**Kick-off: liquid-cooled PEM fuel cell stack**

Our customers build fuel cell systems for trucks, buses and ships. They have compressors, pumps and converters, but no stack that fits their enclosure. We will make 500 stacks a year. We are a small stack builder with one assembly press and two fitters for the line, so hundreds of hand-made joints per stack are out.

**Output**
- At least 85 kW continuous, at 190 V or more and 500 A or less; never over 500 V unloaded.
- Every cell's voltage reported over CAN. These electronics must be replaceable with the cells still clamped.

**Room and handling**
- Within 260 mm wide, 480 mm long and 540 mm high, everything included, connections off.
- At most 40 kg dry. It may hang from one grip.
- If a side projection catches during lowering, it must bear the full weight without loading live or brittle parts.

**Given interfaces**
- Frame: four M6 points, 176 x 336 mm apart, open underneath.
- Lines from below: G1 for air and coolant (60 N m), G1/2 for hydrogen (40 N m), each in and out.
- Two power cables of 19 to 30 mm diameter, leaving to the rear, with M10 lugs to DIN 46235, 120 to 240 mm². Each may be pushed sideways with 100 N, 250 mm beyond where it is held.
- M12 A-coded five-pin plug for 24 V and CAN; M6 earth.

**Duty and environment**
- Gases and coolant at up to 1.7 bar gauge. The stack must stay tight as its cells swell and settle; one retightening after running in is allowed.
- Coolant: deionised glycol and water, 120 l/min, entering at 68 °C and leaving below 90 °C.
- Storage down to -25 °C, drained.
- The output floats: at least 5.5 mm clearance and 6.3 mm creepage to earthed metal. IP20, with or without cables.

# The design

## From kilowatts to a cell count

I assume 0.65 V a cell at about 1.5 A/cm², to be proven on test. 190 V then needs at least 293 cells. I take 335: 335 x 0.65 = 218 V, and at 440 A that is 96 kW. The active field is 122 x 236 mm, or 288 cm², so it carries 1.53 A/cm². Unloaded, 1.23 V a cell gives 412 V, and a cold stack under pressure about 430 V.

Heat is about 335 x (1.25 - 0.65) V x 440 A = 88 kW. At 120 l/min the coolant warms by about 12 K. I therefore give every cell its own coolant layer.

## What the room allows

| Choice | Taken | Rejected, and why |
|---|---|---|
| Cell plates | Two embossed steel sheets, 1.0 mm a cell | Carbon composite at about 2 mm a cell: 293 cells stand 586 mm, over the 540 limit |
| Arrangement | One upright pack | Two half packs side by side: 2 x 150 = 300 mm, over 260 |
| Clamp | Four straps over a crowned plate | M10 tie rods outside the cover: at least 80 mm off centre against 75, so top plate and yoke bend more |
| Holding the load | Seven die springs | Strap stretch alone: about 0.4 mm, lost when the pack settles 1.5 mm |
| Terminals | Left side | Front: they stand 61 mm out, so 430 mm of length becomes 491, over 480 |
| Voltage taps | 14 plug-in boards | Single wires: 336 joints a stack, 168,000 a year by hand |

The ports go underneath, where the lines arrive. The rear end is left free for the service panel.

## A clamp that follows the cells

Each spring gives 528 N/mm and is pressed 7.5 mm: 7 x 528 x 7.5 = 27.7 kN. That is 0.96 MPa averaged over the active field, seals included. Gas at 1.7 bar on the 128 x 368 mm inside the seals takes back 8.0 kN and leaves 0.68 MPa. After 1.5 mm of settling the springs still give 22.2 kN, which leaves 0.49 MPa; the eight tension screws then restore the load.

Swelling draws the yoke up toward the lower plate. The spring guides stop it after 1.5 mm, at 33.3 kN. Each strap leg of 25 x 0.8 mm then carries 4.16 kN, or 208 MPa, so the straps are half-hard stainless spring steel. The top plate's R180 crown takes about 36% of the pull and its shoulders the rest.

An error of 0.01 mm a cell adds up to about 3.3 mm over the pack. A shim plate, chosen after a trial pressing, brings a pack that far off to the same height within about 0.3 mm.

## Three fluids in one millimetre

A cell is a 0.4 mm air sheet, a 0.3 mm hydrogen sheet and a 0.3 mm electrode assembly. Coolant runs inside 61 hollow ducts between two welded sheets, and the gases run outside them. The guide ribs of the two sheets cross, so they prop each other while coolant passes from hollow to hollow. An end plate has only one formed sheet, so channels in its flat sheet do that work.

## Keeping 218 V off the frame

A 1.5 mm polycarbonate cover stands between cells and straps. Each copper tab is 42 x 3.04 mm: 440 A / 128 mm² = 3.45 A/mm². It passes 7.5 mm from the nearest straps. Below the tab there are only 5 mm to the end plate, so a heat-shrink sleeve starts 4 mm inside the insulator's edge. The surface path is then 4 + 4.3 = 8.3 mm.

Plastic sleeves keep the fluids off the aluminium. Four flats under each head pass the fittings' torque into the lower plate and not into the insulator.

Each terminal base is screwed to a 6.35 mm aluminium bracket, which reaches slightly beyond its outer side, so that a knock there meets metal. The lower bracket runs under its whole base, and a tongue on it bears against the lower plate between the next two straps. The tongue is only 4 mm thick and has no screws, as the strap pins slide in under it.

## Pieces and how they are made

| Pieces | Material | Process, and what it asks |
|---|---|---|
| Top plate | Aluminium 6063-T6 | Extruded, milled; one constant hollow section |
| Lower plate, yoke | Aluminium 6061-T6 | The same |
| Straps | Stainless 301 | Strip bent, lap welded; ends loop round turned 303 pins |
| Cathode and anode sheets | Stainless 316L, 0.075 mm | Blanked, embossed, pierced, welded in pairs; 335,000 a year justify tools; 45° flanks |
| End sheets | Stainless 316L | Cut flat, shallow channels milled |
| Shim plate | Aluminium 5052-H32 | Cut from graded sheet, plated |
| Collectors | Copper ETP | Cut from sheet, silver plated |
| Insulators | PPS-GF40 | Moulded; draft, even walls, cored back |
| Port sleeves | PPS-GF40 | Turned from tube, flats milled |
| Terminal bases, lids, cleats | PA6-GF30 V0 | Moulded; slides for the hinges |
| Terminal brackets | Aluminium 6061-T6 | Cut from plate; the lower one's tongue milled thinner |
| Mounting brackets | Stainless 304 | Cut, one bend |
| Guide bars | Pultruded GRP | Sawn, tips bevelled |
| Cover, service panel | PC V0 | Sheet bent hot; sheet milled to a tray |
| Board rails | PC V0 | Extruded, so boards fit at any height |
| Tap and monitor boards | FR4 | Etched and placed |
| Spring guides, handle spacers, board bushes | Steel C45, aluminium 6061-T6, brass | Turned from bar |
| Handle nuts | Stainless 303 | Sawn from flat bar, tapped |

Electrode assemblies, die springs, handles, pin headers, the M12 socket, thermistors, seals and screws are bought.

## One pass through the press

1. Press the guides into the lower plate; add the lower terminal bracket, springs and yoke.
2. Set on the lower insulator, collector, sleeves and seals; glue in the guide bars.
3. Stack welded plates and electrode assemblies in turn. Press on trial and choose the shim.
4. Add rails, thermistors and cover, then the upper collector, insulator and top plate.
5. Press to load; fit straps, pins and tension screws. Test for leaks and insulation.
6. Plug in the tap boards; fit monitor board, panel, terminals and mounting brackets. Run in and retighten.

## Verdict on each target

| Target | Result |
|---|---|
| 85 kW, 190 V, 500 A | 96 kW, 218 V, 440 A calculated; to be tested |
| 500 V unloaded | Met: about 430 V at most |
| 260 x 480 x 540 mm | Met: 230.5 x 430.2 x 484.4 over brackets, signal socket and handles; guards must stay within the room left |
| 40 kg | 33.7 kg specified; the pieces may add up to about 36.5 kg before guards, so the first stack is to be weighed with them |
| Hang from one grip | 40 kg is 392 N. Plastic handles for 400 N would leave no margin against a drop, so the handles are of stainless steel and, with their fixings, must bear the fourfold load usual for metal lifting gear, 4 x 392 N = 1570 N, without breaking. Each sits 82 mm off the middle, so the stack hangs about 19° askew from one, which makes 1490 N upright and 500 N sideways. The grip then reaches 1490 N x 96 mm / 4 / 83 mm³ + 500 N x 96 mm / 4 / 345 mm³ = 466 MPa, and breaks at 515 MPa or more. Each M6 screw takes 745 N + 500 N x 36 mm / (2 x 12 mm) = 1.5 kN, and the top plate's skin over its nut about 150 MPa by estimate, of the 205 MPa at which it breaks. Handles and fixings are to be pull tested at 1570 N |
| Weight on a projection | Missed in part: a mounting bracket holds (392 N x 17.5 mm / 64 mm³ = 107 MPa, of about 205 MPa at yield). It is of 4 mm sheet, as 3 mm would come to 191 MPa, close to yield, and its bend of 3.5 mm radius leaves the M6 head its flat seat. The lower terminal bracket holds too. It reaches under its base as far as the rear end and the hinge, cut back only where the strap loops come down past it; a short one would leave 95 mm of plastic bare. Caught at its rear corner, it presses its tongue up against the lower plate with 392 N x 127 / 96 = 519 N, which bends the tongue with 519 N x 3 mm / 64 mm³ = 24 MPa. The part under the base is twisted by 392 N x 26 mm + 519 N x 35 mm = 28.4 N m, or 28.4 N m / (0.31 x 52 x 6.35² mm³) = 44 MPa in shear, and the arm bends with 392 N x 61 mm / 363 mm³ = 66 MPa, all far below the yield of about 270 MPa. The arm's three M5 screws share 392 N x 61 mm / 5 mm = 4.8 kN. The corner rises by about 1.5 mm by estimate, and the base's rear part stands 2.5 mm clear of it. But the upper terminal hangs under its bracket with its lid facing down, and its plastic base overhangs the bracket by 95 mm to the rear. At the rear end the plastic service panel stands 8 mm out and the signal socket 20 mm. None of these has metal under it. When the stack hangs 19° askew, the lower terminal leans out past its bracket too: its cleat by 65 mm x sin 19° - 6 mm x cos 19° = 15 mm at the rear, and its hinge lug by 33 mm x sin 19° - 2 mm x cos 19° = 9 mm at the front. Metal guards must stand under the upper terminal, the panel and the socket, also when the stack hangs askew, and under both ends of the lower terminal as they then lean out, all worked out for 392 N. They add weight, and must keep the insulation distances and let lid and panel open |
| Cable push | Bracket 100 N x 369 mm / (0.31 x 54 x 6.35²) = 55 MPa in shear, of about 155 MPa at yield. The upper bracket's two M6 screws take about 100 N x 369 mm / 28 mm = 1.3 kN; the top plate's skin over their nuts is still to be worked out for that; plastic base to be tested |
| Tight at 1.7 bar | 0.68 MPa left on the field, 0.49 MPa when settled and not yet retightened; to be leak tested in both states |
| Coolant below 90 °C | About 80 °C mean; the leanest ducts may get 0.83 of mean flow, about 83 °C; to be tested |
| 5.5 and 6.3 mm insulation | Met at the tabs: 7.5 mm through air to the straps, 8.3 mm along the surface to the end plate; the whole stack to be insulation tested |
| IP20 | Met with the fluid lines fitted: the bare pad lies 89 mm inside the lid's mouth, beyond an 80 mm test finger; the cleat's web stands before the mouth and leaves a gap of 9.5 mm without a cable |
| Port torque | Flats at about 90 MPa by estimate; to be tested |
| -25 °C | The cover shrinks about 0.8 mm more than the insulators and has 1.2; the rest to be tested |
| Cell voltages, service | Service met: the boards span 115 mm and come out through the rear, by an opening 118 mm wide, with the straps on. All 336 plates are tapped; reporting over CAN to be tested |
| Frame, lines, cables, plug, earth | Met in size: M6 holes 176 x 336 mm apart, four G1 and two G1/2 ports underneath, cleats for cables of 19 to 30 mm, 10.5 mm holes for the M10 lugs, a five-pin A-coded M12 connector and an M6 earth bolt |
| 500 a year, two fitters | About two a day; to be timed |

**Trade-offs I accept**
- Cells can be changed only in a press, with the straps off.

**Open points**
- The rear part of the upper terminal base has no metal under or over it, and the upper lid, the service panel and the signal socket have none under them, nor have the ends of the lower terminal when the stack hangs askew, so until they are guarded the left side and the rear must be kept clear while the stack is lowered.
- The roots of the straps' lap welds carry bending on top of the pull; before release they need that stress worked out and a fatigue test.
- Coolant touches live plates, so its ports need plastic tails and 0.5 m of insulating hose, which the buyer has yet to agree to.
- The monitor board's right-hand corners stand 0.5 mm sideways from live tabs. Its 24 V copper must stay cut back there, and the isolating parts' ratings must be checked against their data sheets.
- By estimate, an end plate passes half the coolant of a normal plate, for half a cell's heat; this is to be tested.
- The model that follows has no guards under the upper terminal, the service panel and the signal socket, and none for the ends of the lower terminal when the stack hangs askew.
- These guards hold up its release, because they decide whether the stack can be lowered safely.

design.py (build123d, millimetres) builds the pieces and their assembly, and ends with product, the parts list, where each made piece names the folder of its shop programs. Its other words: bodies: what moves as one, the first standing still; joins: how the copies of a body hold; joints: a tree, each at 0 in the pose drawn; after: joints that move first; holds_by: the pair that keeps a setting, or hand, or load; stops: copies that meet at the end of a range; followers: pushed along until they touch; springs: their two ends; order: each copy with the way it comes from, and how far; show: about six seconds of the product at work; stands: false if it is held, hung or bolted down; mounted: what a wall, door or bench holds; comes_out: pulls right out; part_of: the larger machine; yearly: how many are made in a year; spec: the ratings, loads, sizes and flows of such a product; drives: what moves each axis; tools: tool points with their payload; harnesses: wires and cables with their ends, holds and runs, cut to length. Part 1 of 3:

FILE: design.py
"""Liquid-cooled PEM fuel cell stack: 335 cells, 218 V, 440 A, clamped by four straps over a sprung yoke."""

import functools
import math

from build123d import *


UP = (Align.CENTER, Align.CENTER, Align.MIN)
DOWN = (Align.CENTER, Align.CENTER, Align.MAX)
SIDES = (1, -1)

# Main sizes
WIDTH, LENGTH = 150, 410
CELLS, PITCH = 335, 1.0
LOWER_Z, LOWER_H = 38, 25
INSULATOR_T, END_SHEET_T = 8, 0.91  # the end sheets are 20 gauge
SHIM_T, SCATTER = 3.04, 3.3  # the shim, graded from 0 to 6.35 and chosen after a trial pressing, brings a pack that is this far off either way to its height within 0.3
DECK_Z = LOWER_Z + LOWER_H
PACK_Z = DECK_Z + INSULATOR_T + END_SHEET_T
PACK_H = CELLS * PITCH + 2 * END_SHEET_T
CLEAR_H = PACK_H + SHIM_T  # between the insulators, the same in every stack
TOP_Z = DECK_Z + CLEAR_H + 2 * INSULATOR_T
MID_Z = PACK_Z + CELLS * PITCH / 2
SETTLE, GROWTH, CUT_PLAY = 1.5, 1.5, 0.5  # how much the pack shortens with age, polycarbonate grows when hot, and the margin that cut pieces leave

# Top plate: a crowned hollow profile
TOP_H, CROWN_R, SHOULDER_R = 31, 180, 17
CROWN_LEAN = math.asin((WIDTH / 2 - SHOULDER_R) / (CROWN_R - SHOULDER_R))
SHOULDER_Z = TOP_H - CROWN_R + (CROWN_R - SHOULDER_R) * math.cos(CROWN_LEAN)
TOP_SKIN, TOP_FLOOR, TOP_WEB, TOP_CORNER_R, TOP_VOID_R = 3, 4.5, 2.4, 5, 2.5
TOP_WEBS = [((20.5, 1.5), (26, 28)), ((48, 2), (58.5, 19.5))]
RIB_PITCH, RIB_W, RIB_TOP = 26.5, 4, 32.5
BEAD_X, BEAD_R = 33, 4
FLOOR_NOTCH_X, FLOOR_NOTCH_W, END_NOTCH_DEPTH = -40, 8, 8
WEB_NOTCH_AT, WEB_NOTCH_H = (-23.5, 16.5), 13
SCALLOP_X, SCALLOP_R, SCALLOP_DEPTH = 64.5, 8, 3

# Lower plate: a profile of six chambers
LOWER_FLOOR, LOWER_DECK, LOWER_WALL, LOWER_WEB, LOWER_VOID_R = 4, 5.5, 10, 3.4, 2
LOWER_WEBS = [((23.5, 2), (20, 22)), ((47.5, 2), (39.5, 22))]
LOWER_CORNER_R, RECESS_DEPTH, RECESS_R = 2.5, 7, 6
RECESS_XS = (21.5, 36, 71.5)  # each end is milled back beside its middle
WELL_AT, WELL_D, WELL_BOSS_R = (-18.5, 21.5), 3, 3.5  # channel for a test-stand thermocouple
LAND_H, RELIEF_R = 2, 3.5  # each strap turns inward over a land at the top of the side wall
RELIEFS = [(8.5, 10), (5, LOWER_H - LAND_H)]  # depth and height of the rebates for its loop and its lap
EARTH_Y, EARTH_D, EARTH_WASHER_T = -82, 6, 1.5  # earth screw in the left wall

# Yoke: an arched truss on two foot rails
YOKE_L, YOKE_H, YOKE_TOP_X, YOKE_WAIST_X = 272, 28.7, 53, 59.5
FOOT_H, ARCH_X, ARCH_H, ARCH_T, YOKE_SKIN, TRUSS_WEB, TRUSS_R = 10.5, 62.5, 13.5, 3.2, 3, 2.4, 1
TRUSS = [(52, 27.5), (42.5, 10.5), (33.5, 27.5), (22.5, 15), (8.5, 27.5)]
NOSE_SLOPE, NOSE_R, FLANK_R = 29, 18.5, 30  # the hollow flanks leave room for socket spanners of D59 on the G1 ports and D38 on the G1/2
SEAT_Z, SEAT_T, SEAT_W = YOKE_H - 1, 5.2, 28  # the top chord is thicker under the springs, where the bending is greatest

# Die springs ISO 10243, 32 x 38 yellow: 7 x 528 N/mm x 7.5 = 27.7 kN
SPRINGS, SPRING_PITCH, SPRING_D, SPRING_BORE, SPRING_FREE, SPRING_RATE = 7, 45, 32, 16, 38, 528
SPRING_WIRE, SPRING_COILS, POCKET_D, POCKET_DECK = (7.3, 5.9), 4.5, SPRING_D + 1, 4.8
SPRING_TOP = DECK_Z - POCKET_DECK
SPRING_L = SPRING_TOP - SEAT_Z
SPRING_YS = [(k - (SPRINGS - 1) / 2) * SPRING_PITCH for k in range(SPRINGS)]
PRELOAD, SWELL = SPRING_FREE - SPRING_L, 1.5
CLAMP_LOAD = SPRINGS * SPRING_RATE * PRELOAD
GUIDE_D, GUIDE_END_D, GUIDE_LEAD = 15.5, 8, 0.4
GUIDE_L, GUIDE_PRESS_L, GUIDE_PRESS_D = SPRING_L - SWELL, POCKET_DECK - 0.2, GUIDE_END_D + 0.04

# Straps, their pins and tension screws
STRAPS, STRAP_PITCH, STRAP_W, STRAP_T = 4, 82, 25, 0.8
STRAP_YS = [(k - (STRAPS - 1) / 2) * STRAP_PITCH for k in range(STRAPS)]
STRAP_GAP = STRAP_W + 1
RELIEF_BACK_L = STRAP_GAP + 4  # each loop's rebate is longer at its back, so that its round corners clear the loop
KNEE_X, KNEE_Z, TAIL_Z = WIDTH / 2 + STRAP_T, DECK_Z - LAND_H - SWELL, 74  # each tail lies outside its leg; the knee rises to the land as the cells swell
PULL_LEAN, PIN_Z = 8, 27.5
PIN_X = KNEE_X - (KNEE_Z - PIN_Z) * math.tan(math.radians(PULL_LEAN))
LOOP_D, LOOP_SPLAY, WAIST_R, KNEE_R = 12, 17, 3.5, 10
WAIST = LOOP_D / 2 / math.sin(math.radians(LOOP_SPLAY))  # from the pin to where the loop's sides meet
PIN_D, PIN_CHAMFER = LOOP_D - 0.08, 0.5
SLOT_W, SLOT_REACH = 6, 8
TENSION_D, TENSION_L, TENSION_PITCH = 5, 30, 0.8
TENSION_HOLE, TENSION_SEAT_D, TENSION_GRIP, TENSION_SHIFT = 5.5, 9, 21.5, 1  # oblong seats under the foot rails, in which the screws shift as the yoke rises

# Mounting brackets, of 4 mm sheet: each bears the whole stack if it catches
BRACKET_Y, BRACKET_W, BRACKET_NECK, BRACKET_T, BRACKET_BEND_R = 168, 50, 24, 4, 3.5
BRACKET_TOP, BRACKET_WAIST_Z, BRACKET_FOOT_Z = 59.5, 36, 26.5
BRACKET_SCREW_Z, BRACKET_SCREW_PITCH, BRACKET_SCREW_D = 50.5, 22, 5
BRACKET_OUTER_R = BRACKET_BEND_R + BRACKET_T
MOUNT_X, MOUNT_D, BRACKET_TIP_X = 88, 6.6, 94.5

# Handles
HANDLE_Y, HANDLE_Z, HANDLE_SPAN = 82, TOP_Z + 30, 96
POST_D, POST_H, POST_FLOOR, HANDLE_SCREW_D, HANDLE_HOLE = 24, 33, 12, 6, 6.6
GRIP_W, GRIP_T, GRIP_ROOT_T, GRIP_TOP, GRIP_BLEND_R, HANDLE_EDGE_R = 21, 5, 7, 35.5, 2, 1.2
HANDLE_NUT_W, HANDLE_NUT_L, HANDLE_NUT_H, HANDLE_NUT_Z = 10, 25, 7.3, 14
HANDLE_NUT_SLOPE = math.degrees(math.asin(HANDLE_SPAN / 2 / (CROWN_R - TOP_SKIN)))

# Cover
COVER_T, COVER_R, GAP_BELOW, GAP_ABOVE = 1.5, 4.5, 1.5, SETTLE + GROWTH + CUT_PLAY
COVER_H = TOP_Z - DECK_Z - GAP_BELOW - GAP_ABOVE
COVER_Z = DECK_Z + GAP_BELOW + COVER_H / 2
OPENING_W, PANEL_SCREW_X, EDGE_SCREW_Z = 118, 63.5, INSULATOR_T / 2  # service opening in the rear end
LIP_FOOT_W = 2 * PANEL_SCREW_X - OPENING_W  # each lip reaches down across the seam, under its screw
PANEL_W, PANEL_T, PANEL_LAP, PANEL_CORNER_R = 140, 3, 6, 3
RIM_H, RIM_W, RIM_END_W, RIM_R = 5, 12, 10, 8  # the panel's rim makes room for the monitor's converters, 12.5 high
VENTS, VENT_PITCH, VENT_W, VENT_L = 9, 10, 3.5, 20  # a row at each end of the pack airs out stray hydrogen and the monitor's heat
INNER_Y, PANEL_Y = LENGTH / 2 - COVER_T, LENGTH / 2 + RIM_H
EDGE_SCREW_ZS, EDGE_HOLE, PANEL_WASHER_T = (DECK_Z + EDGE_SCREW_Z, TOP_Z - EDGE_SCREW_Z), 3.4, 0.8
SLIDE_D, SLIDE_L, SLIDE_THREAD_L = 4, 10, 7  # the upper screws seat on a shoulder, and leave cover and panel free to slide

# Cell: two embossed sheets, laser welded back to back, and a framed electrode assembly
CELL_W, CELL_L, CELL_CORNER = 140, 372, 3
SHEET_T, CATHODE_H, ANODE_H = 0.075, 0.4, 0.3
SHEET_HS = {"air": CATHODE_H, "hydrogen": ANODE_H}
ACTIVE_W, ACTIVE_L, FRAME_T, FRAME_OVERHANG = 122, 236, 0.2, 0.5
MEA_T = PITCH - CATHODE_H - ANODE_H
DUCTS, DUCT_PITCH, DUCT_W, DUCT_L = 61, 2, 1.35, 240
STITCHES, STITCH_PITCH, STITCH_L = 24, 10, 2  # welds on each land between two ducts carry the current from sheet to sheet: 1.2 mV a plate
RIM_SEAM, PORT_SEAM = (66, 185), 0.5  # tight welds round the rim, and this far from the gas ports and the sockets
GALLERY_Y, GALLERY_W = 120.5, 3  # half-height strip across the ducts' ends, in which gas and coolant even out
FAN_Y, FEED_Y, FAN_PITCH, FAN_W = 121, 151, 3, 1.8  # guide ribs run from each gas port under the seal, which they back, and fan out to the gallery
FANS = {"air": (13, -60, 56, 17), "hydrogen": (8, -56, 56, 20)}  # ribs, x of the first and the last at the gallery, and their slant
CROSS_X, CROSS_Y, CROSS_GAP = 60.5, 145.5, 2.5  # straight ribs fill the corners beside the fans
CROSS_RIBS = {"air": 7, "hydrogen": 5}
TUNNELS, TUNNEL_PITCH, TUNNEL_W = 9, 4.5, 2.4  # lead the coolant under the seal
PORT_Y, PORT_L, PORT_CORNER = 166, 28, 4
PORTS = {"air": (38, 40), "hydrogen": (0, 24), "coolant": (-38, 40)}  # x and width at the rear; the front is turned by 180 degrees
SEAL_X, SEAL_Y, SEAL_MARGIN, FIELD_W, FIELD_Y = 64, 184, 1.5, ACTIVE_W + 0.6, 147
BAR_X, BAR_W, BAR_T, BAR_SEAT, BAR_LEAD = 68, 12, 3, 5, 2  # insulating guide bars behind the straps; only the film frames and the end sheets touch them
BAR_L, BAR_PLAY, BAR_FLOAT = CLEAR_H + 2 * BAR_SEAT, 0.2, 0.8  # the rear pair places the cells lengthwise; the others float
BARS = [(side * (BAR_X + BAR_T / 2), y) for side in SIDES for y in STRAP_YS]
SENSE_TAB_W, SENSE_TAB_L = 18, 7
MOUTH_Y = CELL_L / 2 + SENSE_TAB_L
SOCKET_XS, SOCKET_W, SOCKET_L, SOCKET_H = (-50, -45, -40), 1.6, 6, 0.3  # three sockets in a tab of each plate
FUNNEL_W, FUNNEL_L, FUNNEL_LAND = 2.4, 2, 0.2  # their mouths open to 0.65, and bear on the frames, which keeps the tabs at their pitch
RAMP_L, RAMP_H = 1.2, 0.25  # the mouth's half in an end sheet
CHANNEL_W, CHANNEL_YS, CHANNEL_MOUTH_Y, FEEDS = 1.6, (FAN_Y, 130), 155, 3  # coolant channels in the end sheets, in place of a second sheet's crossing ribs
LOWER_CHANNEL_H, UPPER_CHANNEL_H = 0.25, 0.4  # each end plate takes half a cell's heat, and passes half a plate's flow
BLADE_W, BLADE_T, BLADE_L, BOW_L, BOW_H = 0.4, 0.1, 7, 3, 0.38  # a tap's spring blade, drawn free; the socket presses its bow 0.08 flatter, with 0.6 N

# Port sleeves, ISO 228 G1 and G1/2 female, with sealing faces of D43.2 and D29.2 for ISO 1179 studs and bonded seals
# Fittings are tightened with 60 N m (G1) and 40 N m (G1/2) at most; four flats under each head lead that into the lower plate's deck
# The coolant wets the live plates: its ports take plastic hose tails and 0.5 m or more of insulating hose
LARGE_PORT = dict(size="G1", at=(44, PORT_Y), head=49, flats=44.5, corner=11, shank=44, bore=28, thread=33.25, core=30.4, pitch=2.309, depth=20, ring=32)
SMALL_PORT = dict(size="G1/2", at=(0, 173), head=35, flats=30.5, corner=6, shank=30, bore=14, thread=20.96, core=18.7, pitch=1.814, depth=16, ring=17)
CORD, GROOVE_W, GROOVE_DEPTH = 2, 2.7, 1.5
SLEEVE_PLAY, SLEEVE_LEAD, RUN_OUT = 0.2, 0.3, 4
KEY_H, KEY_PLAY, KEY_SEAT_H = LOWER_DECK, 0.1, LOWER_DECK + 0.5
SHANK_L = LOWER_H + 2  # the sealing face stands proud of the plate

# Insulators and collectors
INSULATOR_PLAY, FRONT_PLAY, INSULATOR_FRONT_R, INSULATOR_REAR_R = 0.2, 1.2, 16, 8  # in frost the cover shrinks toward the front edge
INSULATOR_HALF_W = WIDTH / 2 - COVER_T - INSULATOR_PLAY
MOULD_WALL, MOULD_RIM, MOULD_RIB, BOSS_WALL, DRAFT = 3, 2.2, 1.8, 2.2, 1
CORE_PITCH, CORE_RIBS, CORE_CORNER_R, ROOT_R = 22, (4, 10), 1.2, 0.8
COLLAR_RIB_X, COLLAR_TIE_W = LARGE_PORT["at"][0], 20
PEG_Y, PEG_D, PEG_H, PEG_HOLE = 4.5 * CORE_PITCH, 4, 3, 4.2
PEGS = [(BEAD_X, PEG_Y), (BEAD_X, -PEG_Y)]
SHRINK_PLAY = 1.4  # the rear peg alone places an insulator lengthwise: the front peg's hole and the sleeves' seats are this much longer
COLLECTOR_W, COLLECTOR_L, COLLECTOR_T = ACTIVE_W + 2, DUCT_L, 3.04
TAB_W, TAB_END, TERMINAL_X, TERMINAL_HOLE = 42, 21, 106, 10.5  # pad for a cable lug M10, DIN 46235, of 120 to 240 mm2; 7.5 clear of the straps
WRAP_X, WRAP_L, WRAP_T, WRAP_BED_W = 78, 14, 0.6, TAB_W + 2.4  # heat-shrink sleeve on the tab, from inside the cover to inside the lid
PAD_SCREW_PITCH, PAD_HEAD_D, PAD_SINK_D = 29, 6.72, 7  # two countersunk M3, sunk under the lug, hold the pad down on its base
NECK_W, COLLECTOR_SEAT_Z = 50, INSULATOR_T - COLLECTOR_T  # the insulator's neck under the tab ends flush with the end plate
INSERT_D, INSERT_L, INSERT_HOLE_L, SHORT_HOLE_L = 4, 5, 8, 6
NOTCH_W, NOTCH_H = NECK_W + 2, INSULATOR_T + WRAP_T + CUT_PLAY  # in the cover, round each terminal
NOTCH_ZS = (DECK_Z - COVER_Z, TOP_Z - SETTLE - GROWTH - COVER_Z)

# Terminals: a tough base on a bracket of each end plate, a lid over the whole lug, and a cleat; the cables leave to the rear
TERMINAL_BRACKET_T, TABLE_W, ARM_W, ARM_X = 6.35, 60, 54, (HANDLE_SPAN - POST_D) / 2
LOWER_FIXINGS = [((LOWER_WALL - WIDTH) / 2, y) for y in (-18, 0, 18)]  # M5, up into the lower plate's wall
TONGUE_X, TONGUE_YS, TONGUE_T = 65, (84, 108), 4  # the lower bracket's tongue bears against the lower plate, and the strap pins slide in under it
LOOP_ROOM_X, BASE_LIFT = 84, 2.5  # room for the straps' loops, and for the lower bracket to bend under its base's rear part
UPPER_FIXINGS = [(-HANDLE_SPAN / 2, y) for y in (-14, 14)]  # M6, on spacers and slot nuts like the handles'
FIXING_THREAD_L, FIXING_CORE_D, FIXING_HOLE_L = 12, 4.2, 15
BASE_W, BASE_FRONT, BASE_REAR, BASE_R, BASE_RIB_YS = 56, -27, 125, 5, (24, 56, 88)
LOWER_BASE_H, UPPER_BASE_H = INSULATOR_T + LOWER_H, INSULATOR_T + HANDLE_Z - TOP_Z
BASE_SCREW_D, BASE_SCREW_X, BASE_SCREW_Y, BASE_HOLE, BASE_INSERT_D, BASE_INSERT_L, BASE_BOSS_D = 5, 22, 21, 5.5, 6, 8, 11
M10_FLATS, M10_NUT_H, M10_WASHER_T, NUT_BOSS_D, NUT_WELL = 16, 8.4, 2.5, 24, 21
LID_END, LID_H, LID_WALL, SNOUT_W, SNOUT_YS = 110, 36, 2, 40, (50, 62)  # the mouth lies 89 from the pad, beyond a finger's reach
CABLE_D, CABLE_GATE_W, CABLE_FLARE, CRADLE_DEPTH = 30, 32.5, 3, 1.5  # for cables of D19 to D30
CLEAT_Y, CLEAT_L, CLEAT_ARCH, CLEAT_BOSS_H, SHUTTER_W, SHUTTER_H = 119, 14, 8, 10, 33, 32  # screwed down without a cable, the cleat leaves a gap of 9.5: IP20
HINGE_Y, HINGE_R, HINGE_LUG_L, HINGE_EYE_L, HINGE_HEEL, HINGE_PIN_D, HINGE_PIN_L = BASE_FRONT - 4.5, 3.5, 16, 4, 9, 3, 32
KNUCKLE_X, KNUCKLE_L, BRAKE_GAP = HINGE_LUG_L / 2 + 0.05, 8, 1.5  # an O-ring, squeezed by a fifth between lug and right knuckle, holds the lid at any angle
KNURL_HOLE, HINGE_HOLE = HINGE_PIN_D - 0.05, HINGE_PIN_D + 0.25  # the pin's knurl sits in the lid's outer knuckle; it is drawn plain
LID_SCREW_AT, EAR_W, LID_SWING = (-23.5, 100), 9, 120

# Cell voltage monitor behind the service panel
RAIL_Y, RAIL_H, RAIL_WALL, RAIL_SLOT_W, RAIL_CHAMBER_H, RAIL_PEG_H, RAIL_PEG_TIP = 186.6, 8, 1.5, 2.3, 3, 6.5, 2.5
RAIL_L, RAIL_SLOTS, RAIL_LIP, RAIL_SLOT_FLOOR, RAIL_PLAY = CLEAR_H - SETTLE - GROWTH - CUT_PLAY, (0.5, 54.5), 2, 1, 0.15
BOARD_RAIL_CHAMBERS, SNAP_RAIL_CHAMBER = ((-9, -3), (4, 11.5), (13, 28), (29.5, 51)), (-68, -62)
BOARD_Y, BOARD_T, BOARD_HOLE = RAIL_Y + RAIL_H, 1.6, 3.2
HEADER_PINS, HEADER_HOLE = 8, 0.5
TAP_PINS = HEADER_PINS * len(SOCKET_XS)
TAP_BOARDS = (CELLS + 1) // TAP_PINS
TAP_LEFT, TAP_RIGHT, TAP_CABLE_X, TAP_H, TAP_EAR_W, TAP_EAR_H = -57, -14, -21, 22, 5, 1.4
PULLER_HOLES, PULLER_D = [(-52.5, -7), (-18.5, 8)], 2.5  # for a plastic board puller
TAP_PLAY, LEDGE, BARB, BARB_ARM, BARB_H, RELEASE_H = 0.15, 1.8, 0.8, 1.2, 2, 15.5
DETENT, DETENT_ARM, CATCH_Y = 0.6, 1, RAIL_H + BOARD_T + 0.05
MONITOR_LEFT, MONITOR_RIGHT, MONITOR_H, MONITOR_SCREW_PITCH = -3, 58, 333, 96
BUSH_D, BUSH_BORE, BUSH_L = 4.2, 3, BOARD_T + 0.3  # all screws but the pair beside the signal socket seat on bushes, and leave the board free
BOARD_SLOT_W, BOARD_SLOT_L = BUSH_D + 0.2, BUSH_D + 1.6  # the rail grows 0.6 more than the board to the farthest pair
SIGNAL_X, SIGNAL_DROP, SIGNAL_D, SIGNAL_L, SIGNAL_THREAD_L = 48.5, 21, 12, 29, 9  # M12 x 1 socket, IEC 61076-2-101, below the board's middle
SIGNAL_FLATS = 10.5  # keyed in the panel, which takes the torque of nut and plug
SIGNAL_PIN_CIRCLE, SIGNAL_PIN_D, SUPPLY_VOLTS = 5, 0.8, 24
SIGNAL_SHOULDER_H, SIGNAL_FLANGE_T, SIGNAL_NUT_FLATS, SIGNAL_NUT_H = PANEL_Y - BOARD_Y - BOARD_T, 3, 15, 3
MAGNET_X, MAGNET_RISE, MAGNET_D, MAGNET_T = 48, 96, 6, 3  # on the panel, over the board's interlock sensor
PROBE_X, PROBE_Y, PROBE_W, PROBE_H, PROBE_TAB_W = 62.5, 192, 5, 12, 8  # a thermistor on a tab of each end sheet
PROBE_SOCKET_Z = 120  # their sockets, above and below the board's middle
LINK_L, LINK_BOW, PROBE_LEAD_L = 24, 9, 78  # free length and height of the flat cables, and length of the thermistors' leads
PROBE_HAIRPIN = [(PROBE_X, PROBE_Y, 18), (66, 198, 18), (66, 198, 0)]  # x, y and the way beyond the socket


# ---------------------------------------------------------------- outlines shared by several pieces


def crown(grow=0.0):
    """The top plate's outline, grown by so much above its floor."""
    x, z, r = WIDTH / 2 - SHOULDER_R, SHOULDER_Z, SHOULDER_R + grow
    blend_x, blend_z = x + r * math.sin(CROWN_LEAN), z + r * math.cos(CROWN_LEAN)
    with BuildSketch(mode=Mode.PRIVATE) as outline:
        with BuildLine():
            ThreePointArc((-blend_x, blend_z), (0, TOP_H + grow), (blend_x, blend_z))
            RadiusArc((blend_x, blend_z), (x + r, z), r)
            Polyline((x + r, z), (x + r, 0), (-x - r, 0), (-x - r, z))
            RadiusArc((-x - r, z), (-blend_x, blend_z), r)
        make_face()
    return outline.sketch


def webs(lines, thickness):
    """Webs along these centre lines, and their mirror images."""
    with BuildSketch(mode=Mode.PRIVATE) as strips:
        for side in SIDES:
            for (x0, z0), (x1, z1) in lines:
                with Locations((side * (x0 + x1) / 2, (z0 + z1) / 2)):
                    Rectangle(math.hypot(x1 - x0, z1 - z0), thickness, rotation=math.degrees(math.atan2(z1 - z0, side * (x1 - x0))))
    return strips.sketch


def kinks(face):
    """The corners at which a face's edges don't meet smoothly."""
    edges = face.outer_wire().order_edges()
    return [face.vertices().sort_by_distance(edge @ 0)[0] for k, edge in enumerate(edges) if (edges[k - 1] % 1).get_angle(edge % 0) > 1]


def drafted(face, height, angle):
    """A prism on this face that narrows with its height. With a negative height it hangs under the face."""
    prism, pull = Solid.extrude(face, (0, 0, height)), Plane(face.center(), z_dir=(0, 0, height))
    return prism.draft([side for side in prism.faces() if abs(side.normal_at().Z) < 0.1], pull, angle)


def anchor(side, y=0.0):
    """The middle of a strap pin. Z points up the line of pull, X outward."""
    return Location((side * PIN_X, y, PIN_Z), (0, 0, 90 - 90 * side)) * Rot(0, PULL_LEAN, 0)


def sleeve_places(port):
    x, y = port["at"]
    return sorted({(side * x, end * y) for side in SIDES for end in SIDES})


def corners(x, y, w, l):
    return [(x - w / 2, y - l / 2), (x + w / 2, y - l / 2), (x + w / 2, y + l / 2), (x - w / 2, y + l / 2)]


def row(middle, pitch, count):
    return [middle + (k - (count - 1) / 2) * pitch for k in range(count)]


def strip(line, width):
    """The counter-clockwise outline of a strip along a line of straight legs."""
    ways = [(Vector(b) - Vector(a)).normalized() for a, b in zip(line, line[1:])]
    rights = [Vector(a.Y + b.Y, -a.X - b.X) * (width / 2 / (1 + a.dot(b))) for a, b in zip(ways[:1] + ways, ways + ways[-1:])]
    return [Vector(point) + side * right for side in SIDES for point, right in list(zip(line, rights))[::side]]


def block(left, right, low, high):
    return [(left, low), (right, low), (right, high), (left, high)]


def grown(points, by):
    """A counter-clockwise polygon with each side moved outward."""
    out = []
    for before, here, after in zip(points[-1:] + points[:-1], points, points[1:] + points[:1]):
        a, b = (Vector(here) - Vector(before)).normalized(), (Vector(after) - Vector(here)).normalized()
        out.append(Vector(here) + Vector(a.Y + b.Y, -a.X - b.X) * (by / (1 + a.dot(b))))
    return out


def frustum(foot, top):
    flanks = [[foot[k - 1], foot[k], top[k], top[k - 1]] for k in range(len(foot))]
    return Solid(Shell([Face(Wire.make_polygon(face)) for face in (foot[::-1], top, *flanks)]))


def emboss(points, rise, skin=0.0):
    """A form with flanks of 45 degrees on this foot, covered with sheet of the thickness skin. Its edges' radii of 0.15 are left off"""
    spread = skin * math.tan(math.radians(45 / 2))
    return frustum(*[[p + Vector(0, 0, skin + z) for p in grown(points, spread - z)] for z in (0, rise)])


def tunnels(rise, skin):
    """Half-height forms that lead the coolant in from its ports. Between them the sheets touch, and carry the seal."""
    return [emboss(strip([(end * x, end * CROSS_Y), (end * x, end * PORT_Y)], TUNNEL_W), rise / 2, skin)
            for end in SIDES for x in row(PORTS["coolant"][0], TUNNEL_PITCH, TUNNELS)]


def peg_holes():
    """A hole at the rear and a slot at the front, for an insulator's pegs"""
    with BuildSketch(mode=Mode.PRIVATE) as holes:
        with Locations(PEGS[0]):
            Circle(PEG_HOLE / 2)
        with Locations(PEGS[1]):
            SlotCenterToCenter(SHRINK_PLAY, PEG_HOLE, rotation=90)
    return holes.sketch


@functools.cache
def port_openings(margin=0.0):
    with BuildSketch(mode=Mode.PRIVATE) as openings:
        for x, w in PORTS.values():
            with Locations((x, PORT_Y), (-x, -PORT_Y)):
                Rectangle(w + 2 * margin, PORT_L + 2 * margin)
        chamfer(openings.vertices(), PORT_CORNER)
    return openings.sketch


@functools.cache
def cell_outline(overhang=0.0, play=BAR_PLAY + 2 * FRAME_OVERHANG):
    with BuildSketch(mode=Mode.PRIVATE) as outline:
        Rectangle(CELL_W + 2 * overhang, CELL_L + 2 * overhang)
        chamfer(outline.vertices(), CELL_CORNER)
        for x, y in BARS:
            with Locations((x, y)):
                Rectangle(BAR_T + play, BAR_W + play + (0 if y == STRAP_YS[-1] else BAR_FLOAT), mode=Mode.SUBTRACT)
        with Locations((SOCKET_XS[1], CELL_L / 2)):
            Rectangle(SENSE_TAB_W + 2 * overhang, 2 * SENSE_TAB_L + overhang)
    return outline.sketch


# ---------------------------------------------------------------- clamp


def top_section():
    with BuildSketch(mode=Mode.PRIVATE) as voids:
        add(crown(-TOP_SKIN))
        Rectangle(WIDTH, 2 * TOP_FLOOR, mode=Mode.SUBTRACT)
        add(webs(TOP_WEBS, TOP_WEB), mode=Mode.SUBTRACT)
        Rectangle(TOP_WEB, 2 * TOP_H, mode=Mode.SUBTRACT)
        with Locations((BEAD_X, TOP_FLOOR)):
            Circle(BEAD_R, mode=Mode.SUBTRACT)
        offset(amount=-TOP_VOID_R)
        offset(amount=TOP_VOID_R)
    with BuildSketch(mode=Mode.PRIVATE) as section:
        add(crown())
        with Locations((0, RIB_TOP - RIB_W / 2)), GridLocations(RIB_PITCH, 0, 3, 1):
            RectangleRounded(RIB_W, RIB_W, 0.4)
        add(voids.sketch, mode=Mode.SUBTRACT)
    return section.sketch


def top_plan():
    with BuildSketch(mode=Mode.PRIVATE) as plan:
        RectangleRounded(WIDTH + 0.2, LENGTH, TOP_CORNER_R)
        with Locations((SCALLOP_X, SCALLOP_DEPTH - SCALLOP_R - LENGTH / 2)):
            Circle(SCALLOP_R, mode=Mode.SUBTRACT)
    return plan.sketch


def make_top_plate():
    with BuildPart() as plate:
        extrude(Plane.XZ * top_section(), amount=LENGTH / 2, both=True)
        with BuildSketch(*[Plane.XZ.offset(y) for y in STRAP_YS]):  # the gaps in the ribs keep the straps in place
            with Locations((0, RIB_TOP)):
                Rectangle(3 * RIB_PITCH, 3 * RIB_W)
            add(crown(), mode=Mode.SUBTRACT)
        extrude(amount=STRAP_GAP / 2, both=True, mode=Mode.SUBTRACT)
        extrude(top_plan(), amount=RIB_TOP + 1, mode=Mode.INTERSECT)
        with BuildSketch():
            with Locations((FLOOR_NOTCH_X, -LENGTH / 2)):
                SlotOverall(2 * END_NOTCH_DEPTH, FLOOR_NOTCH_W, rotation=90)
        extrude(amount=TOP_FLOOR + 1, mode=Mode.SUBTRACT)
        with BuildSketch(Plane.XZ.offset(LENGTH / 2)):
            with Locations(WEB_NOTCH_AT):
                Rectangle(WEB_NOTCH_H, WEB_NOTCH_H)
        extrude(amount=-END_NOTCH_DEPTH, mode=Mode.SUBTRACT)
        extrude(peg_holes(), amount=PEG_H + 0.5, mode=Mode.SUBTRACT)
        with Locations((0, 0, HANDLE_NUT_Z)), GridLocations(HANDLE_SPAN, 2 * HANDLE_Y, 2, 2):
            Cylinder(HANDLE_HOLE / 2, TOP_H, align=UP, mode=Mode.SUBTRACT)
        with Locations((0, 0, HANDLE_NUT_Z)), Locations(*UPPER_FIXINGS):  # for the terminal's bracket
            Cylinder(HANDLE_HOLE / 2, TOP_H, align=UP, mode=Mode.SUBTRACT)
    return plate.part


def lower_section():
    chamber_h = LOWER_H - LOWER_FLOOR - LOWER_DECK
    with BuildSketch(mode=Mode.PRIVATE) as voids:
        with Locations((0, LOWER_FLOOR + chamber_h / 2)):
            Rectangle(WIDTH - 2 * LOWER_WALL, chamber_h)
            Rectangle(LOWER_WEB, chamber_h, mode=Mode.SUBTRACT)
        add(webs(LOWER_WEBS, LOWER_WEB), mode=Mode.SUBTRACT)
        fillet(voids.vertices(), LOWER_VOID_R)
        with Locations(WELL_AT):
            Circle(WELL_BOSS_R, mode=Mode.SUBTRACT)
            Circle(WELL_D / 2)
    with BuildSketch(mode=Mode.PRIVATE) as section:
        Rectangle(WIDTH, LOWER_H, align=(Align.CENTER, Align.MIN))
        add(voids.sketch, mode=Mode.SUBTRACT)
    return section.sketch


def lower_plan():
    with BuildSketch(mode=Mode.PRIVATE) as recesses:
        (start, full, stop), end, floor = RECESS_XS, LENGTH / 2, LENGTH / 2 - RECESS_DEPTH
        Polygon((start, end), (full, floor), (stop, floor), (stop, end), align=None)
        fillet(recesses.vertices().group_by(Axis.Y)[0], RECESS_R)
        mirror(about=Plane.YZ)
        mirror(about=Plane.XZ)
    with BuildSketch(mode=Mode.PRIVATE) as plan:
        RectangleRounded(WIDTH, LENGTH, LOWER_CORNER_R)
        add(recesses.sketch, mode=Mode.SUBTRACT)
    return plan.sketch


def key_seat(port):
    """A square in the deck, which holds a sleeve by its flats"""
    with BuildSketch(mode=Mode.PRIVATE) as seat:
        RectangleRounded(port["flats"], port["flats"], port["corner"])
    return seat.sketch


def make_lower_plate():
    with BuildPart() as plate:
        extrude(Plane.XZ * lower_section(), amount=LENGTH / 2, both=True)
        extrude(lower_plan(), amount=LOWER_H, mode=Mode.INTERSECT)
        with GridLocations(0, SPRING_PITCH, 1, SPRINGS):  # spring pockets and guide seats
            Cylinder(POCKET_D / 2, LOWER_H - POCKET_DECK, align=UP, mode=Mode.SUBTRACT)
            Hole(GUIDE_END_D / 2)
        for port in (LARGE_PORT, SMALL_PORT):
            with Locations(*sleeve_places(port)):
                Hole(port["shank"] / 2)
            seat = key_seat(port)
            with BuildSketch(Plane.XY.offset(LOWER_H)), Locations(*sleeve_places(port)):
                add(seat)
            extrude(amount=-KEY_SEAT_H, mode=Mode.SUBTRACT)
        with Locations(*LOWER_FIXINGS):  # for the terminal's bracket
            Cylinder(BASE_SCREW_D / 2, FIXING_THREAD_L, align=UP, mode=Mode.SUBTRACT)
            Cylinder(FIXING_CORE_D / 2, FIXING_HOLE_L, align=UP, mode=Mode.SUBTRACT)
        extrude(Pos(0, 0, LOWER_H) * peg_holes(), amount=-PEG_H - 0.5, mode=Mode.SUBTRACT)
        for depth, height in RELIEFS:
            with BuildSketch(), GridLocations(WIDTH, STRAP_PITCH, 2, STRAPS):
                RectangleRounded(2 * depth, STRAP_GAP, RELIEF_R)
            extrude(amount=height, mode=Mode.SUBTRACT)
        depth, height = RELIEFS[0]
        with BuildSketch(), GridLocations(WIDTH - 2 * (depth - RELIEF_R), STRAP_PITCH, 2, STRAPS):
            SlotOverall(RELIEF_BACK_L, 2 * RELIEF_R, rotation=90)
        extrude(amount=height, mode=Mode.SUBTRACT)
        for side in SIDES:
            with Locations(Plane((side * WIDTH / 2, 0, BRACKET_SCREW_Z - LOWER_Z), x_dir=(0, 1, 0), z_dir=(side, 0, 0))):
                with GridLocations(2 * BRACKET_Y, 0, 2, 1), GridLocations(BRACKET_SCREW_PITCH, 0, 2, 1):
                    Hole(BRACKET_SCREW_D / 2, LOWER_WALL)
                if side < 0:
                    with Locations((EARTH_Y, 0)):
                        Hole(EARTH_D / 2, LOWER_WALL)
    return plate.part


def yoke_section():
    arch_r = (ARCH_X**2 + ARCH_H**2) / (2 * ARCH_H)
    lean = (YOKE_WAIST_X - YOKE_TOP_X) / (YOKE_H - FOOT_H)
    with BuildSketch(mode=Mode.PRIVATE) as voids:
        low_x, high_x, high_z = YOKE_WAIST_X + lean * FOOT_H - YOKE_SKIN, YOKE_TOP_X + (lean - 1) * YOKE_SKIN, YOKE_H - YOKE_SKIN
        Polygon((-low_x, 0), (low_x, 0), (high_x, high_z), (-high_x, high_z), align=None)
        with Locations((0, ARCH_H - arch_r)):
            Circle(arch_r + ARCH_T, mode=Mode.SUBTRACT)
        add(webs(list(zip(TRUSS, TRUSS[1:])), TRUSS_WEB), mode=Mode.SUBTRACT)
        with Locations((0, SEAT_Z)):
            Rectangle(SEAT_W, 2 * SEAT_T, mode=Mode.SUBTRACT)
        fillet(voids.vertices(), TRUSS_R)
    with BuildSketch(mode=Mode.PRIVATE) as section:
        half = [(WIDTH / 2, 0), (WIDTH / 2, FOOT_H), (YOKE_WAIST_X, FOOT_H), (YOKE_TOP_X, YOKE_H)]
        Polygon(*half, *[(-x, z) for x, z in half[::-1]], align=None)
        fillet([v for v in section.vertices() if abs(v.X) < WIDTH / 2 - 1], 2)
        fillet([v for v in section.vertices() if abs(v.X) > WIDTH / 2 - 1], 0.5)
        with Locations((0, ARCH_H - arch_r)):
            Circle(arch_r, mode=Mode.SUBTRACT)
        add(voids.sketch, mode=Mode.SUBTRACT)
    return section.sketch


def yoke_plan():
    """Each end comes to a nose round the last spring."""
    slope = math.radians(NOSE_SLOPE)
    apex = SPRING_YS[-1] + NOSE_R / math.cos(slope)
    root = (apex - YOKE_L / 2) / math.tan(slope)
    with BuildSketch(mode=Mode.PRIVATE) as plan:
        Rectangle(WIDTH + 2, YOKE_L)
        for end in SIDES:
            Polygon((-end * root, end * YOKE_L / 2), (end * root, end * YOKE_L / 2), (0, end * apex), align=None)
        fillet([v for v in plan.vertices() if 1 < abs(v.X) < root + 1], FLANK_R)
        fillet([v for v in plan.vertices() if abs(v.X) < 1], NOSE_R)
    return plan.sketch


def tension_slot(width):
    with BuildSketch(mode=Mode.PRIVATE) as slot:
        with Locations((-TENSION_SHIFT / 2, 0)):
            SlotCenterToCenter(TENSION_SHIFT, width)
    return slot.sketch


def make_yoke():
    with BuildPart() as yoke:
        extrude(Plane.XZ * yoke_section(), amount=LENGTH / 2, both=True)
        extrude(yoke_plan(), amount=YOKE_H, mode=Mode.INTERSECT)
        with Locations((0, 0, YOKE_H)), GridLocations(0, SPRING_PITCH, 1, SPRINGS):  # spring seats
            Hole(POCKET_D / 2, YOKE_H - SEAT_Z)
        for width, way in ((TENSION_HOLE, 1), (TENSION_SEAT_D, -1)):
            with BuildSketch(*[Plane(place).offset(-TENSION_GRIP) for place in ANCHORS]):
                add(tension_slot(width))
            extrude(amount=way * FOOT_H, mode=Mode.SUBTRACT)
    return yoke.part


def loop_slot():
    """Room for the tension screw in a strap's loop."""
    r = LOOP_D / 2
    with BuildPart(mode=Mode.PRIVATE) as slot:
        Cylinder(r + 2 * STRAP_T, SLOT_W, rotation=(90, 0, 0))
        with BuildSketch(*[Plane.YZ.rotated((0, -side * LOOP_SPLAY, 0)).offset(side * (r + STRAP_T / 2)) for side in SIDES]):
            SlotOverall(2 * SLOT_REACH, SLOT_W, rotation=90)
        extrude(amount=STRAP_T, both=True)
    return slot.part


def make_strap():
    """Each end is folded outward round its pin, and laser welded to its leg from the waist up, so that only smooth strip slides on the land.
    The five seams run lengthwise, and the strip between them stays hard."""
    pin, waist = (PIN_X, PIN_Z), Vector(PIN_X, PIN_Z) + Vector(0, WAIST).rotate(Axis.Z, -PULL_LEAN)
    lap, slot = (waist + Vector(KNEE_X, KNEE_Z)) / 2, loop_slot()
    with BuildSketch() as band:
        for way, side, top in ((-1, Side.LEFT, TOP_Z), (1, Side.RIGHT, TAIL_Z)):  # leg and tail, from under the pin
            with BuildLine():
                start = CenterArc(pin, LOOP_D / 2, -90 - PULL_LEAN, way * (90 + LOOP_SPLAY)) @ 1
                FilletPolyline(start, waist, lap, radius=WAIST_R + STRAP_T)
                FilletPolyline(lap, (KNEE_X, KNEE_Z), (KNEE_X, top), radius=KNEE_R + STRAP_T)
                offset(amount=STRAP_T, side=side)
            make_face()
        mirror(about=Plane.YZ)
        with Locations((0, TOP_Z)):
            add(crown(STRAP_T) - crown())
    with BuildPart() as strap:
        extrude(Plane.XZ * band.sketch, amount=STRAP_W / 2, both=True)
        with Locations(*[anchor(side) for side in SIDES]):
            add(slot, mode=Mode.SUBTRACT)
    return strap.part


def make_strap_pin():
    with BuildPart() as pin:
        Cylinder(PIN_D / 2, STRAP_W)
        chamfer(pin.edges().filter_by(GeomType.CIRCLE), PIN_CHAMFER)
        with Locations(Plane.XZ):
            Hole(TENSION_D / 2)
    return pin.part


def make_spring_guide():
    """Its knurled spigot is pressed into the lower plate. Its free end stops the yoke before the spring goes solid."""
    with BuildPart() as guide:
        Cylinder(GUIDE_D / 2, GUIDE_L, align=DOWN)
        Cylinder(GUIDE_PRESS_D / 2, GUIDE_PRESS_L, align=UP)
        rims = guide.edges().filter_by(GeomType.CIRCLE).sort_by(Axis.Z)
        chamfer([rims[0], rims[-1]], GUIDE_LEAD)
    return guide.part


def bracket_cheek():
    top, screw_z, waist = (z - BRACKET_FOOT_Z for z in (BRACKET_TOP, BRACKET_SCREW_Z, BRACKET_WAIST_Z))
    with BuildSketch(mode=Mode.PRIVATE) as cheek:
        half = [(BRACKET_NECK / 2, BRACKET_OUTER_R), (BRACKET_NECK / 2, waist), (BRACKET_W / 2, screw_z), (BRACKET_W / 2, top)]
        Polygon(*half, *[(-y, z) for y, z in half[::-1]], align=None)
        fillet([v for v in cheek.vertices() if v.Y > BRACKET_OUTER_R + 1], 4)
        with Locations((0, screw_z)), GridLocations(BRACKET_SCREW_PITCH, 0, 2, 1):
            Circle((BRACKET_SCREW_D + 0.5) / 2, mode=Mode.SUBTRACT)
    return cheek.sketch


def bracket_foot():
    with BuildSketch(mode=Mode.PRIVATE) as foot:
        Polygon(*block(BRACKET_OUTER_R, BRACKET_TIP_X - WIDTH / 2, -BRACKET_NECK / 2, BRACKET_NECK / 2), align=None)
        fillet(foot.vertices().group_by(Axis.X)[-1], BRACKET_NECK / 2 - 1)
    return foot.sketch


def make_bracket():
    with BuildPart() as bracket:
        extrude(Plane.YZ * bracket_cheek(), amount=BRACKET_T, dir=(1, 0, 0))
        with BuildSketch(Plane.XY.offset(BRACKET_OUTER_R)):
            Rectangle(BRACKET_T, BRACKET_NECK, align=(Align.MIN, Align.CENTER))
        revolve(axis=Axis((BRACKET_OUTER_R, 0, BRACKET_OUTER_R), (0, -1, 0)), revolution_arc=90)
        extrude(bracket_foot(), amount=BRACKET_T)
        with Locations((MOUNT_X - WIDTH / 2, 0, BRACKET_T)):  # for an M6 mounting screw
            Hole(MOUNT_D / 2, BRACKET_T)
    return bracket.part


def make_handle():
    root_x, end_x, under_z = (HANDLE_SPAN - POST_D) / 2, HANDLE_SPAN / 2 - POST_D / 6, POST_H - GRIP_ROOT_T
    with BuildPart() as handle:
        with BuildSketch(Plane.XZ) as grip:
            with BuildLine():
                Polyline((root_x, POST_H), (end_x, POST_H), (end_x, under_z))
                mirror(about=Plane.YZ)
                ThreePointArc((-root_x, POST_H), (0, GRIP_TOP), (root_x, POST_H))
                ThreePointArc((-end_x, under_z), (0, GRIP_TOP - GRIP_T), (end_x, under_z))
            make_face()
            fillet([v for v in grip.vertices() if abs(v.X) < end_x - 1], POST_D)
        extrude(amount=GRIP_W / 2, both=True)
        fillet(handle.faces().filter_by(GeomType.CYLINDER).sort_by(Axis.Z)[0].edges().filter_by(GeomType.CIRCLE), GRIP_BLEND_R)
        with GridLocations(HANDLE_SPAN, 0, 2, 1):
            Cylinder(POST_D / 2, POST_H, align=UP)
        fillet(handle.edges(Select.NEW), GRIP_BLEND_R)
        fillet([e for e in handle.edges() if e.center().Z > POST_H - 0.1 and e not in handle.edges().filter_by(Axis.Y)], HANDLE_EDGE_R)
        with Locations((0, 0, POST_H)), GridLocations(HANDLE_SPAN, 0, 2, 1):
            CounterBoreHole(HANDLE_HOLE / 2, 11 / 2, POST_H - POST_FLOOR)
    return handle.part


def make_handle_spacer():
    """Levels a handle's post on the crown."""
    with BuildPart() as spacer:
        Cylinder(POST_D / 2, POST_D, align=DOWN)
        Hole(HANDLE_HOLE / 2)
        extrude(Plane.XZ * Pos(-HANDLE_SPAN / 2, TOP_Z - HANDLE_Z) * crown(), amount=POST_D, both=True, mode=Mode.SUBTRACT)
    return spacer.part


def make_handle_nut():
    """A slot nut that lies under the crown's skin."""
    with BuildPart() as nut:
        Box(HANDLE_NUT_W, HANDLE_NUT_L, 2 * HANDLE_NUT_H, align=UP)
        split(bisect_by=Plane(Location((0, 0, HANDLE_NUT_H), (0, HANDLE_NUT_SLOPE, 0))), keep=Keep.BOTTOM)
        Hole(HANDLE_SCREW_D / 2)
    return nut.part


# ---------------------------------------------------------------- cover


def edge_fixings(span, rise=EDGE_SCREW_Z):
    """Two holes below and two slots above, in which the screws follow the pack's length. Y points down."""
    with BuildSketch(mode=Mode.PRIVATE) as fixings:
        with Locations((0, COVER_Z - EDGE_SCREW_ZS[0])), GridLocations(span, 0, 2, 1):
            Circle(EDGE_HOLE / 2)
        with Locations((0, COVER_Z - EDGE_SCREW_ZS[1] + (SETTLE + GROWTH - rise) / 2)), GridLocations(span, 0, 2, 1):
            SlotCenterToCenter(SETTLE + GROWTH + rise + CUT_PLAY, SLIDE_D + CUT_PLAY, rotation=90)
    return fixings.sketch


def make_cover():
    with BuildPart() as cover:
        with BuildSketch():
            RectangleRounded(WIDTH, LENGTH, COVER_R)
            RectangleRounded(WIDTH - 2 * COVER_T, LENGTH - 2 * COVER_T, COVER_R - COVER_T, mode=Mode.SUBTRACT)
            with Locations((0, LENGTH / 2)):
                Rectangle(OPENING_W, 4 * COVER_T, mode=Mode.SUBTRACT)
        extrude(amount=COVER_H / 2, both=True)
        with Locations((0, INNER_Y + COVER_T / 2, -COVER_H / 2)), GridLocations(2 * PANEL_SCREW_X, 0, 2, 1):
            Box(LIP_FOOT_W, COVER_T, GAP_BELOW, align=DOWN)
        with Locations(*[(-WIDTH / 2, 0, z) for z in NOTCH_ZS]):  # notches for the terminals
            Box(4 * COVER_T, NOTCH_W, 2 * NOTCH_H, mode=Mode.SUBTRACT)
        extrude(rear(0, INNER_Y, 0) * edge_fixings(2 * PANEL_SCREW_X), amount=COVER_T, dir=(0, 1, 0), mode=Mode.SUBTRACT)
    return cover.part


# On the panel, y points down the stack
VENT_PLACES = [((k - (VENTS - 1) / 2) * VENT_PITCH, COVER_Z - MID_Z + end * (PACK_H - VENT_L) / 2) for end in SIDES for k in range(VENTS)]


def panel_outline():
    with BuildSketch(mode=Mode.PRIVATE) as outline:
        RectangleRounded(PANEL_W, COVER_H + 2 * PANEL_LAP, PANEL_CORNER_R)
    return outline.sketch


def panel_hollow():
    with BuildSketch(mode=Mode.PRIVATE) as hollow:
        RectangleRounded(PANEL_W - 2 * RIM_W, COVER_H + 2 * (PANEL_LAP - RIM_END_W), RIM_R)
    return hollow.sketch


def signal_hole():
    """Keys the socket by its flats, and lets the monitor board be set at the middle of a long or a short pack."""
    with BuildSketch(mode=Mode.PRIVATE) as hole, Locations((SIGNAL_X, COVER_Z - MID_Z + SIGNAL_DROP)):
        SlotCenterToCenter(SCATTER, SIGNAL_D + 0.5, rotation=90)
        Rectangle(SIGNAL_FLATS + 0.1, 2 * SIGNAL_D, mode=Mode.INTERSECT)
        fillet(hole.vertices(), 1.5)
    return hole.sketch


def make_service_panel():
    """A shallow tray, whose rim lies on the cover's lips and on the plates' ends. The signal socket's nut holds it half way up."""
    with BuildPart() as panel:
        with BuildSketch(Plane.XY.offset(-RIM_H)):
            add(panel_outline())
            add(edge_fixings(2 * PANEL_SCREW_X, SWELL), mode=Mode.SUBTRACT)
            add(signal_hole(), mode=Mode.SUBTRACT)
            with Locations(*VENT_PLACES):
                SlotOverall(VENT_L, VENT_W, rotation=90, mode=Mode.SUBTRACT)
        extrude(amount=RIM_H + PANEL_T)
        extrude(panel_hollow(), amount=-RIM_H, mode=Mode.SUBTRACT)
    return panel.part


# ---------------------------------------------------------------- cell pack


def guide_ribs(gas):
    """Centre lines of a sheet's ribs between the rear ports and the field. They carry the frame, and the gas runs between them.
    The ribs of the two sheets cross, so that the lands prop each other and the coolant passes from hollow to hollow."""
    count, first, last, slant = FANS[gas]
    slope, ribs = math.tan(math.radians(slant)), []
    for start, end in zip(row(PORTS[gas][0], FAN_PITCH, count), row((first + last) / 2, (last - first) / (count - 1), count)):
        knee = [] if math.isclose(start, end) else [(start, FAN_Y + slope * abs(start - end))]
        ribs.append([(start, FEED_Y), *knee, (end, FAN_Y)])
    # The first rib from the tunnels runs into the fan
    if gas == "air":
        for k in range(CROSS_RIBS[gas]):
            y = CROSS_Y - k * FAN_PITCH
            ribs.append([(-CROSS_X, y), (first + (y - FAN_Y - CROSS_GAP * bool(k)) / slope, y)])
    else:
        for k, x in enumerate(row(PORTS["coolant"][0], -TUNNEL_PITCH, TUNNELS)):
            ribs.append([(x, CROSS_Y + FAN_W / 2), (x, FAN_Y + max(slope * (x - first) + CROSS_GAP * bool(k), 2 * CROSS_GAP))])
        for k in range(1, CROSS_RIBS[gas] + 1):
            y = FAN_Y + k * TUNNEL_PITCH
            ribs.append([(CROSS_X, y), (max(last - (y - FAN_Y - CROSS_GAP) / slope, (count + 1) * FAN_PITCH / 2), y)])
    return ribs


def funnel(x, rise, skin):
    """A socket's mouth, which is highest at the tab's edge."""
    w = FUNNEL_W + 2 * skin * math.tan(math.radians(45 / 2))
    return frustum(*[[(*p, skin + z) for p in corners(x, MOUTH_Y, w - 2 * z, 2 * l)] for z, l in ((0, FUNNEL_L), (rise, FUNNEL_LAND))])

def sheet_form(gas, skin=0.0):
    """All that lies under a sheet's coolant face or, with skin, under its gas face."""
    rise = SHEET_HS[gas] - SHEET_T
    to_frame = rise + (MEA_T - FRAME_T) / 2
    with BuildPart(mode=Mode.PRIVATE) as form:
        with Locations((0, 0, skin)):
            Box(WIDTH, LENGTH, 1, align=DOWN)
        add(tunnels(rise, skin))
        add([emboss(corners(0, end * GALLERY_Y, ACTIVE_W, GALLERY_W), rise / 2, skin) for end in SIDES])
        add([emboss(strip([(end * x, end * y) for x, y in line], FAN_W), to_frame, skin) for end in SIDES for line in guide_ribs(gas)])
        add([emboss(corners(x, MOUTH_Y, SOCKET_W, 2 * SOCKET_L), SOCKET_H / 2, skin) for x in SOCKET_XS])
        add([funnel(x, to_frame, skin) for x in SOCKET_XS])
        add([emboss(corners(x, 0, DUCT_W, DUCT_L), rise, skin) for x in row(0, DUCT_PITCH, DUCTS)])  # coolant runs in the ducts, gas between them
    return form.part


def flow_sheet(gas):
    gas_face, coolant_face = sheet_form(gas, SHEET_T), sheet_form(gas)
    with BuildPart(mode=Mode.PRIVATE) as sheet:
        with BuildSketch():
            add(cell_outline())
            add(port_openings(), mode=Mode.SUBTRACT)
        extrude(amount=PITCH)
        add(gas_face, mode=Mode.INTERSECT)
        add(coolant_face, mode=Mode.SUBTRACT)
    return sheet.part


def make_cathode_sheet():
    """The upper half of a bipolar plate: air channels."""
    return flow_sheet("air")


def make_anode_sheet():
    """The lower half of a bipolar plate: hydrogen channels, formed downward."""
    return mirror(flow_sheet("hydrogen"), about=Plane.XY)


def cell_seal(gas):
    """The seal on one face of the frame, with its lips pressed flat on the sheet. It stops at the ribs that lead its gas into the field."""
    x, height = PORTS[gas][0], SHEET_HS[gas]
    with BuildPart(mode=Mode.PRIVATE) as seal:
        with BuildSketch(Plane.XY.offset(SHEET_T)):
            Rectangle(2 * SEAL_X, 2 * SEAL_Y)
            Rectangle(FIELD_W, 2 * FIELD_Y, mode=Mode.SUBTRACT)
            add(port_openings(SEAL_MARGIN), mode=Mode.SUBTRACT)
            with Locations((x, FIELD_Y), (-x, -FIELD_Y)):
                Rectangle(FANS[gas][0] * FAN_PITCH, PORT_L, mode=Mode.SUBTRACT)
        extrude(amount=height - SHEET_T + MEA_T / 2)
        add(tunnels(height - SHEET_T, SHEET_T), mode=Mode.SUBTRACT)
    return Pos(0, 0, -height - MEA_T / 2) * seal.part


def make_electrode_assembly():
    """Coated membrane between two diffusion layers, in a film frame with a silicone seal moulded on each face."""
    seals = [cell_seal("air"), mirror(cell_seal("hydrogen"), about=Plane.XY)]
    with BuildPart() as mea:
        with BuildSketch():
            add(cell_outline(FRAME_OVERHANG, BAR_PLAY))
            add(port_openings(), mode=Mode.SUBTRACT)
        extrude(amount=FRAME_T / 2, both=True)
        with BuildSketch():
            Rectangle(ACTIVE_W, ACTIVE_L)
        extrude(amount=MEA_T / 2, both=True)
        add(seals)
    return mea.part
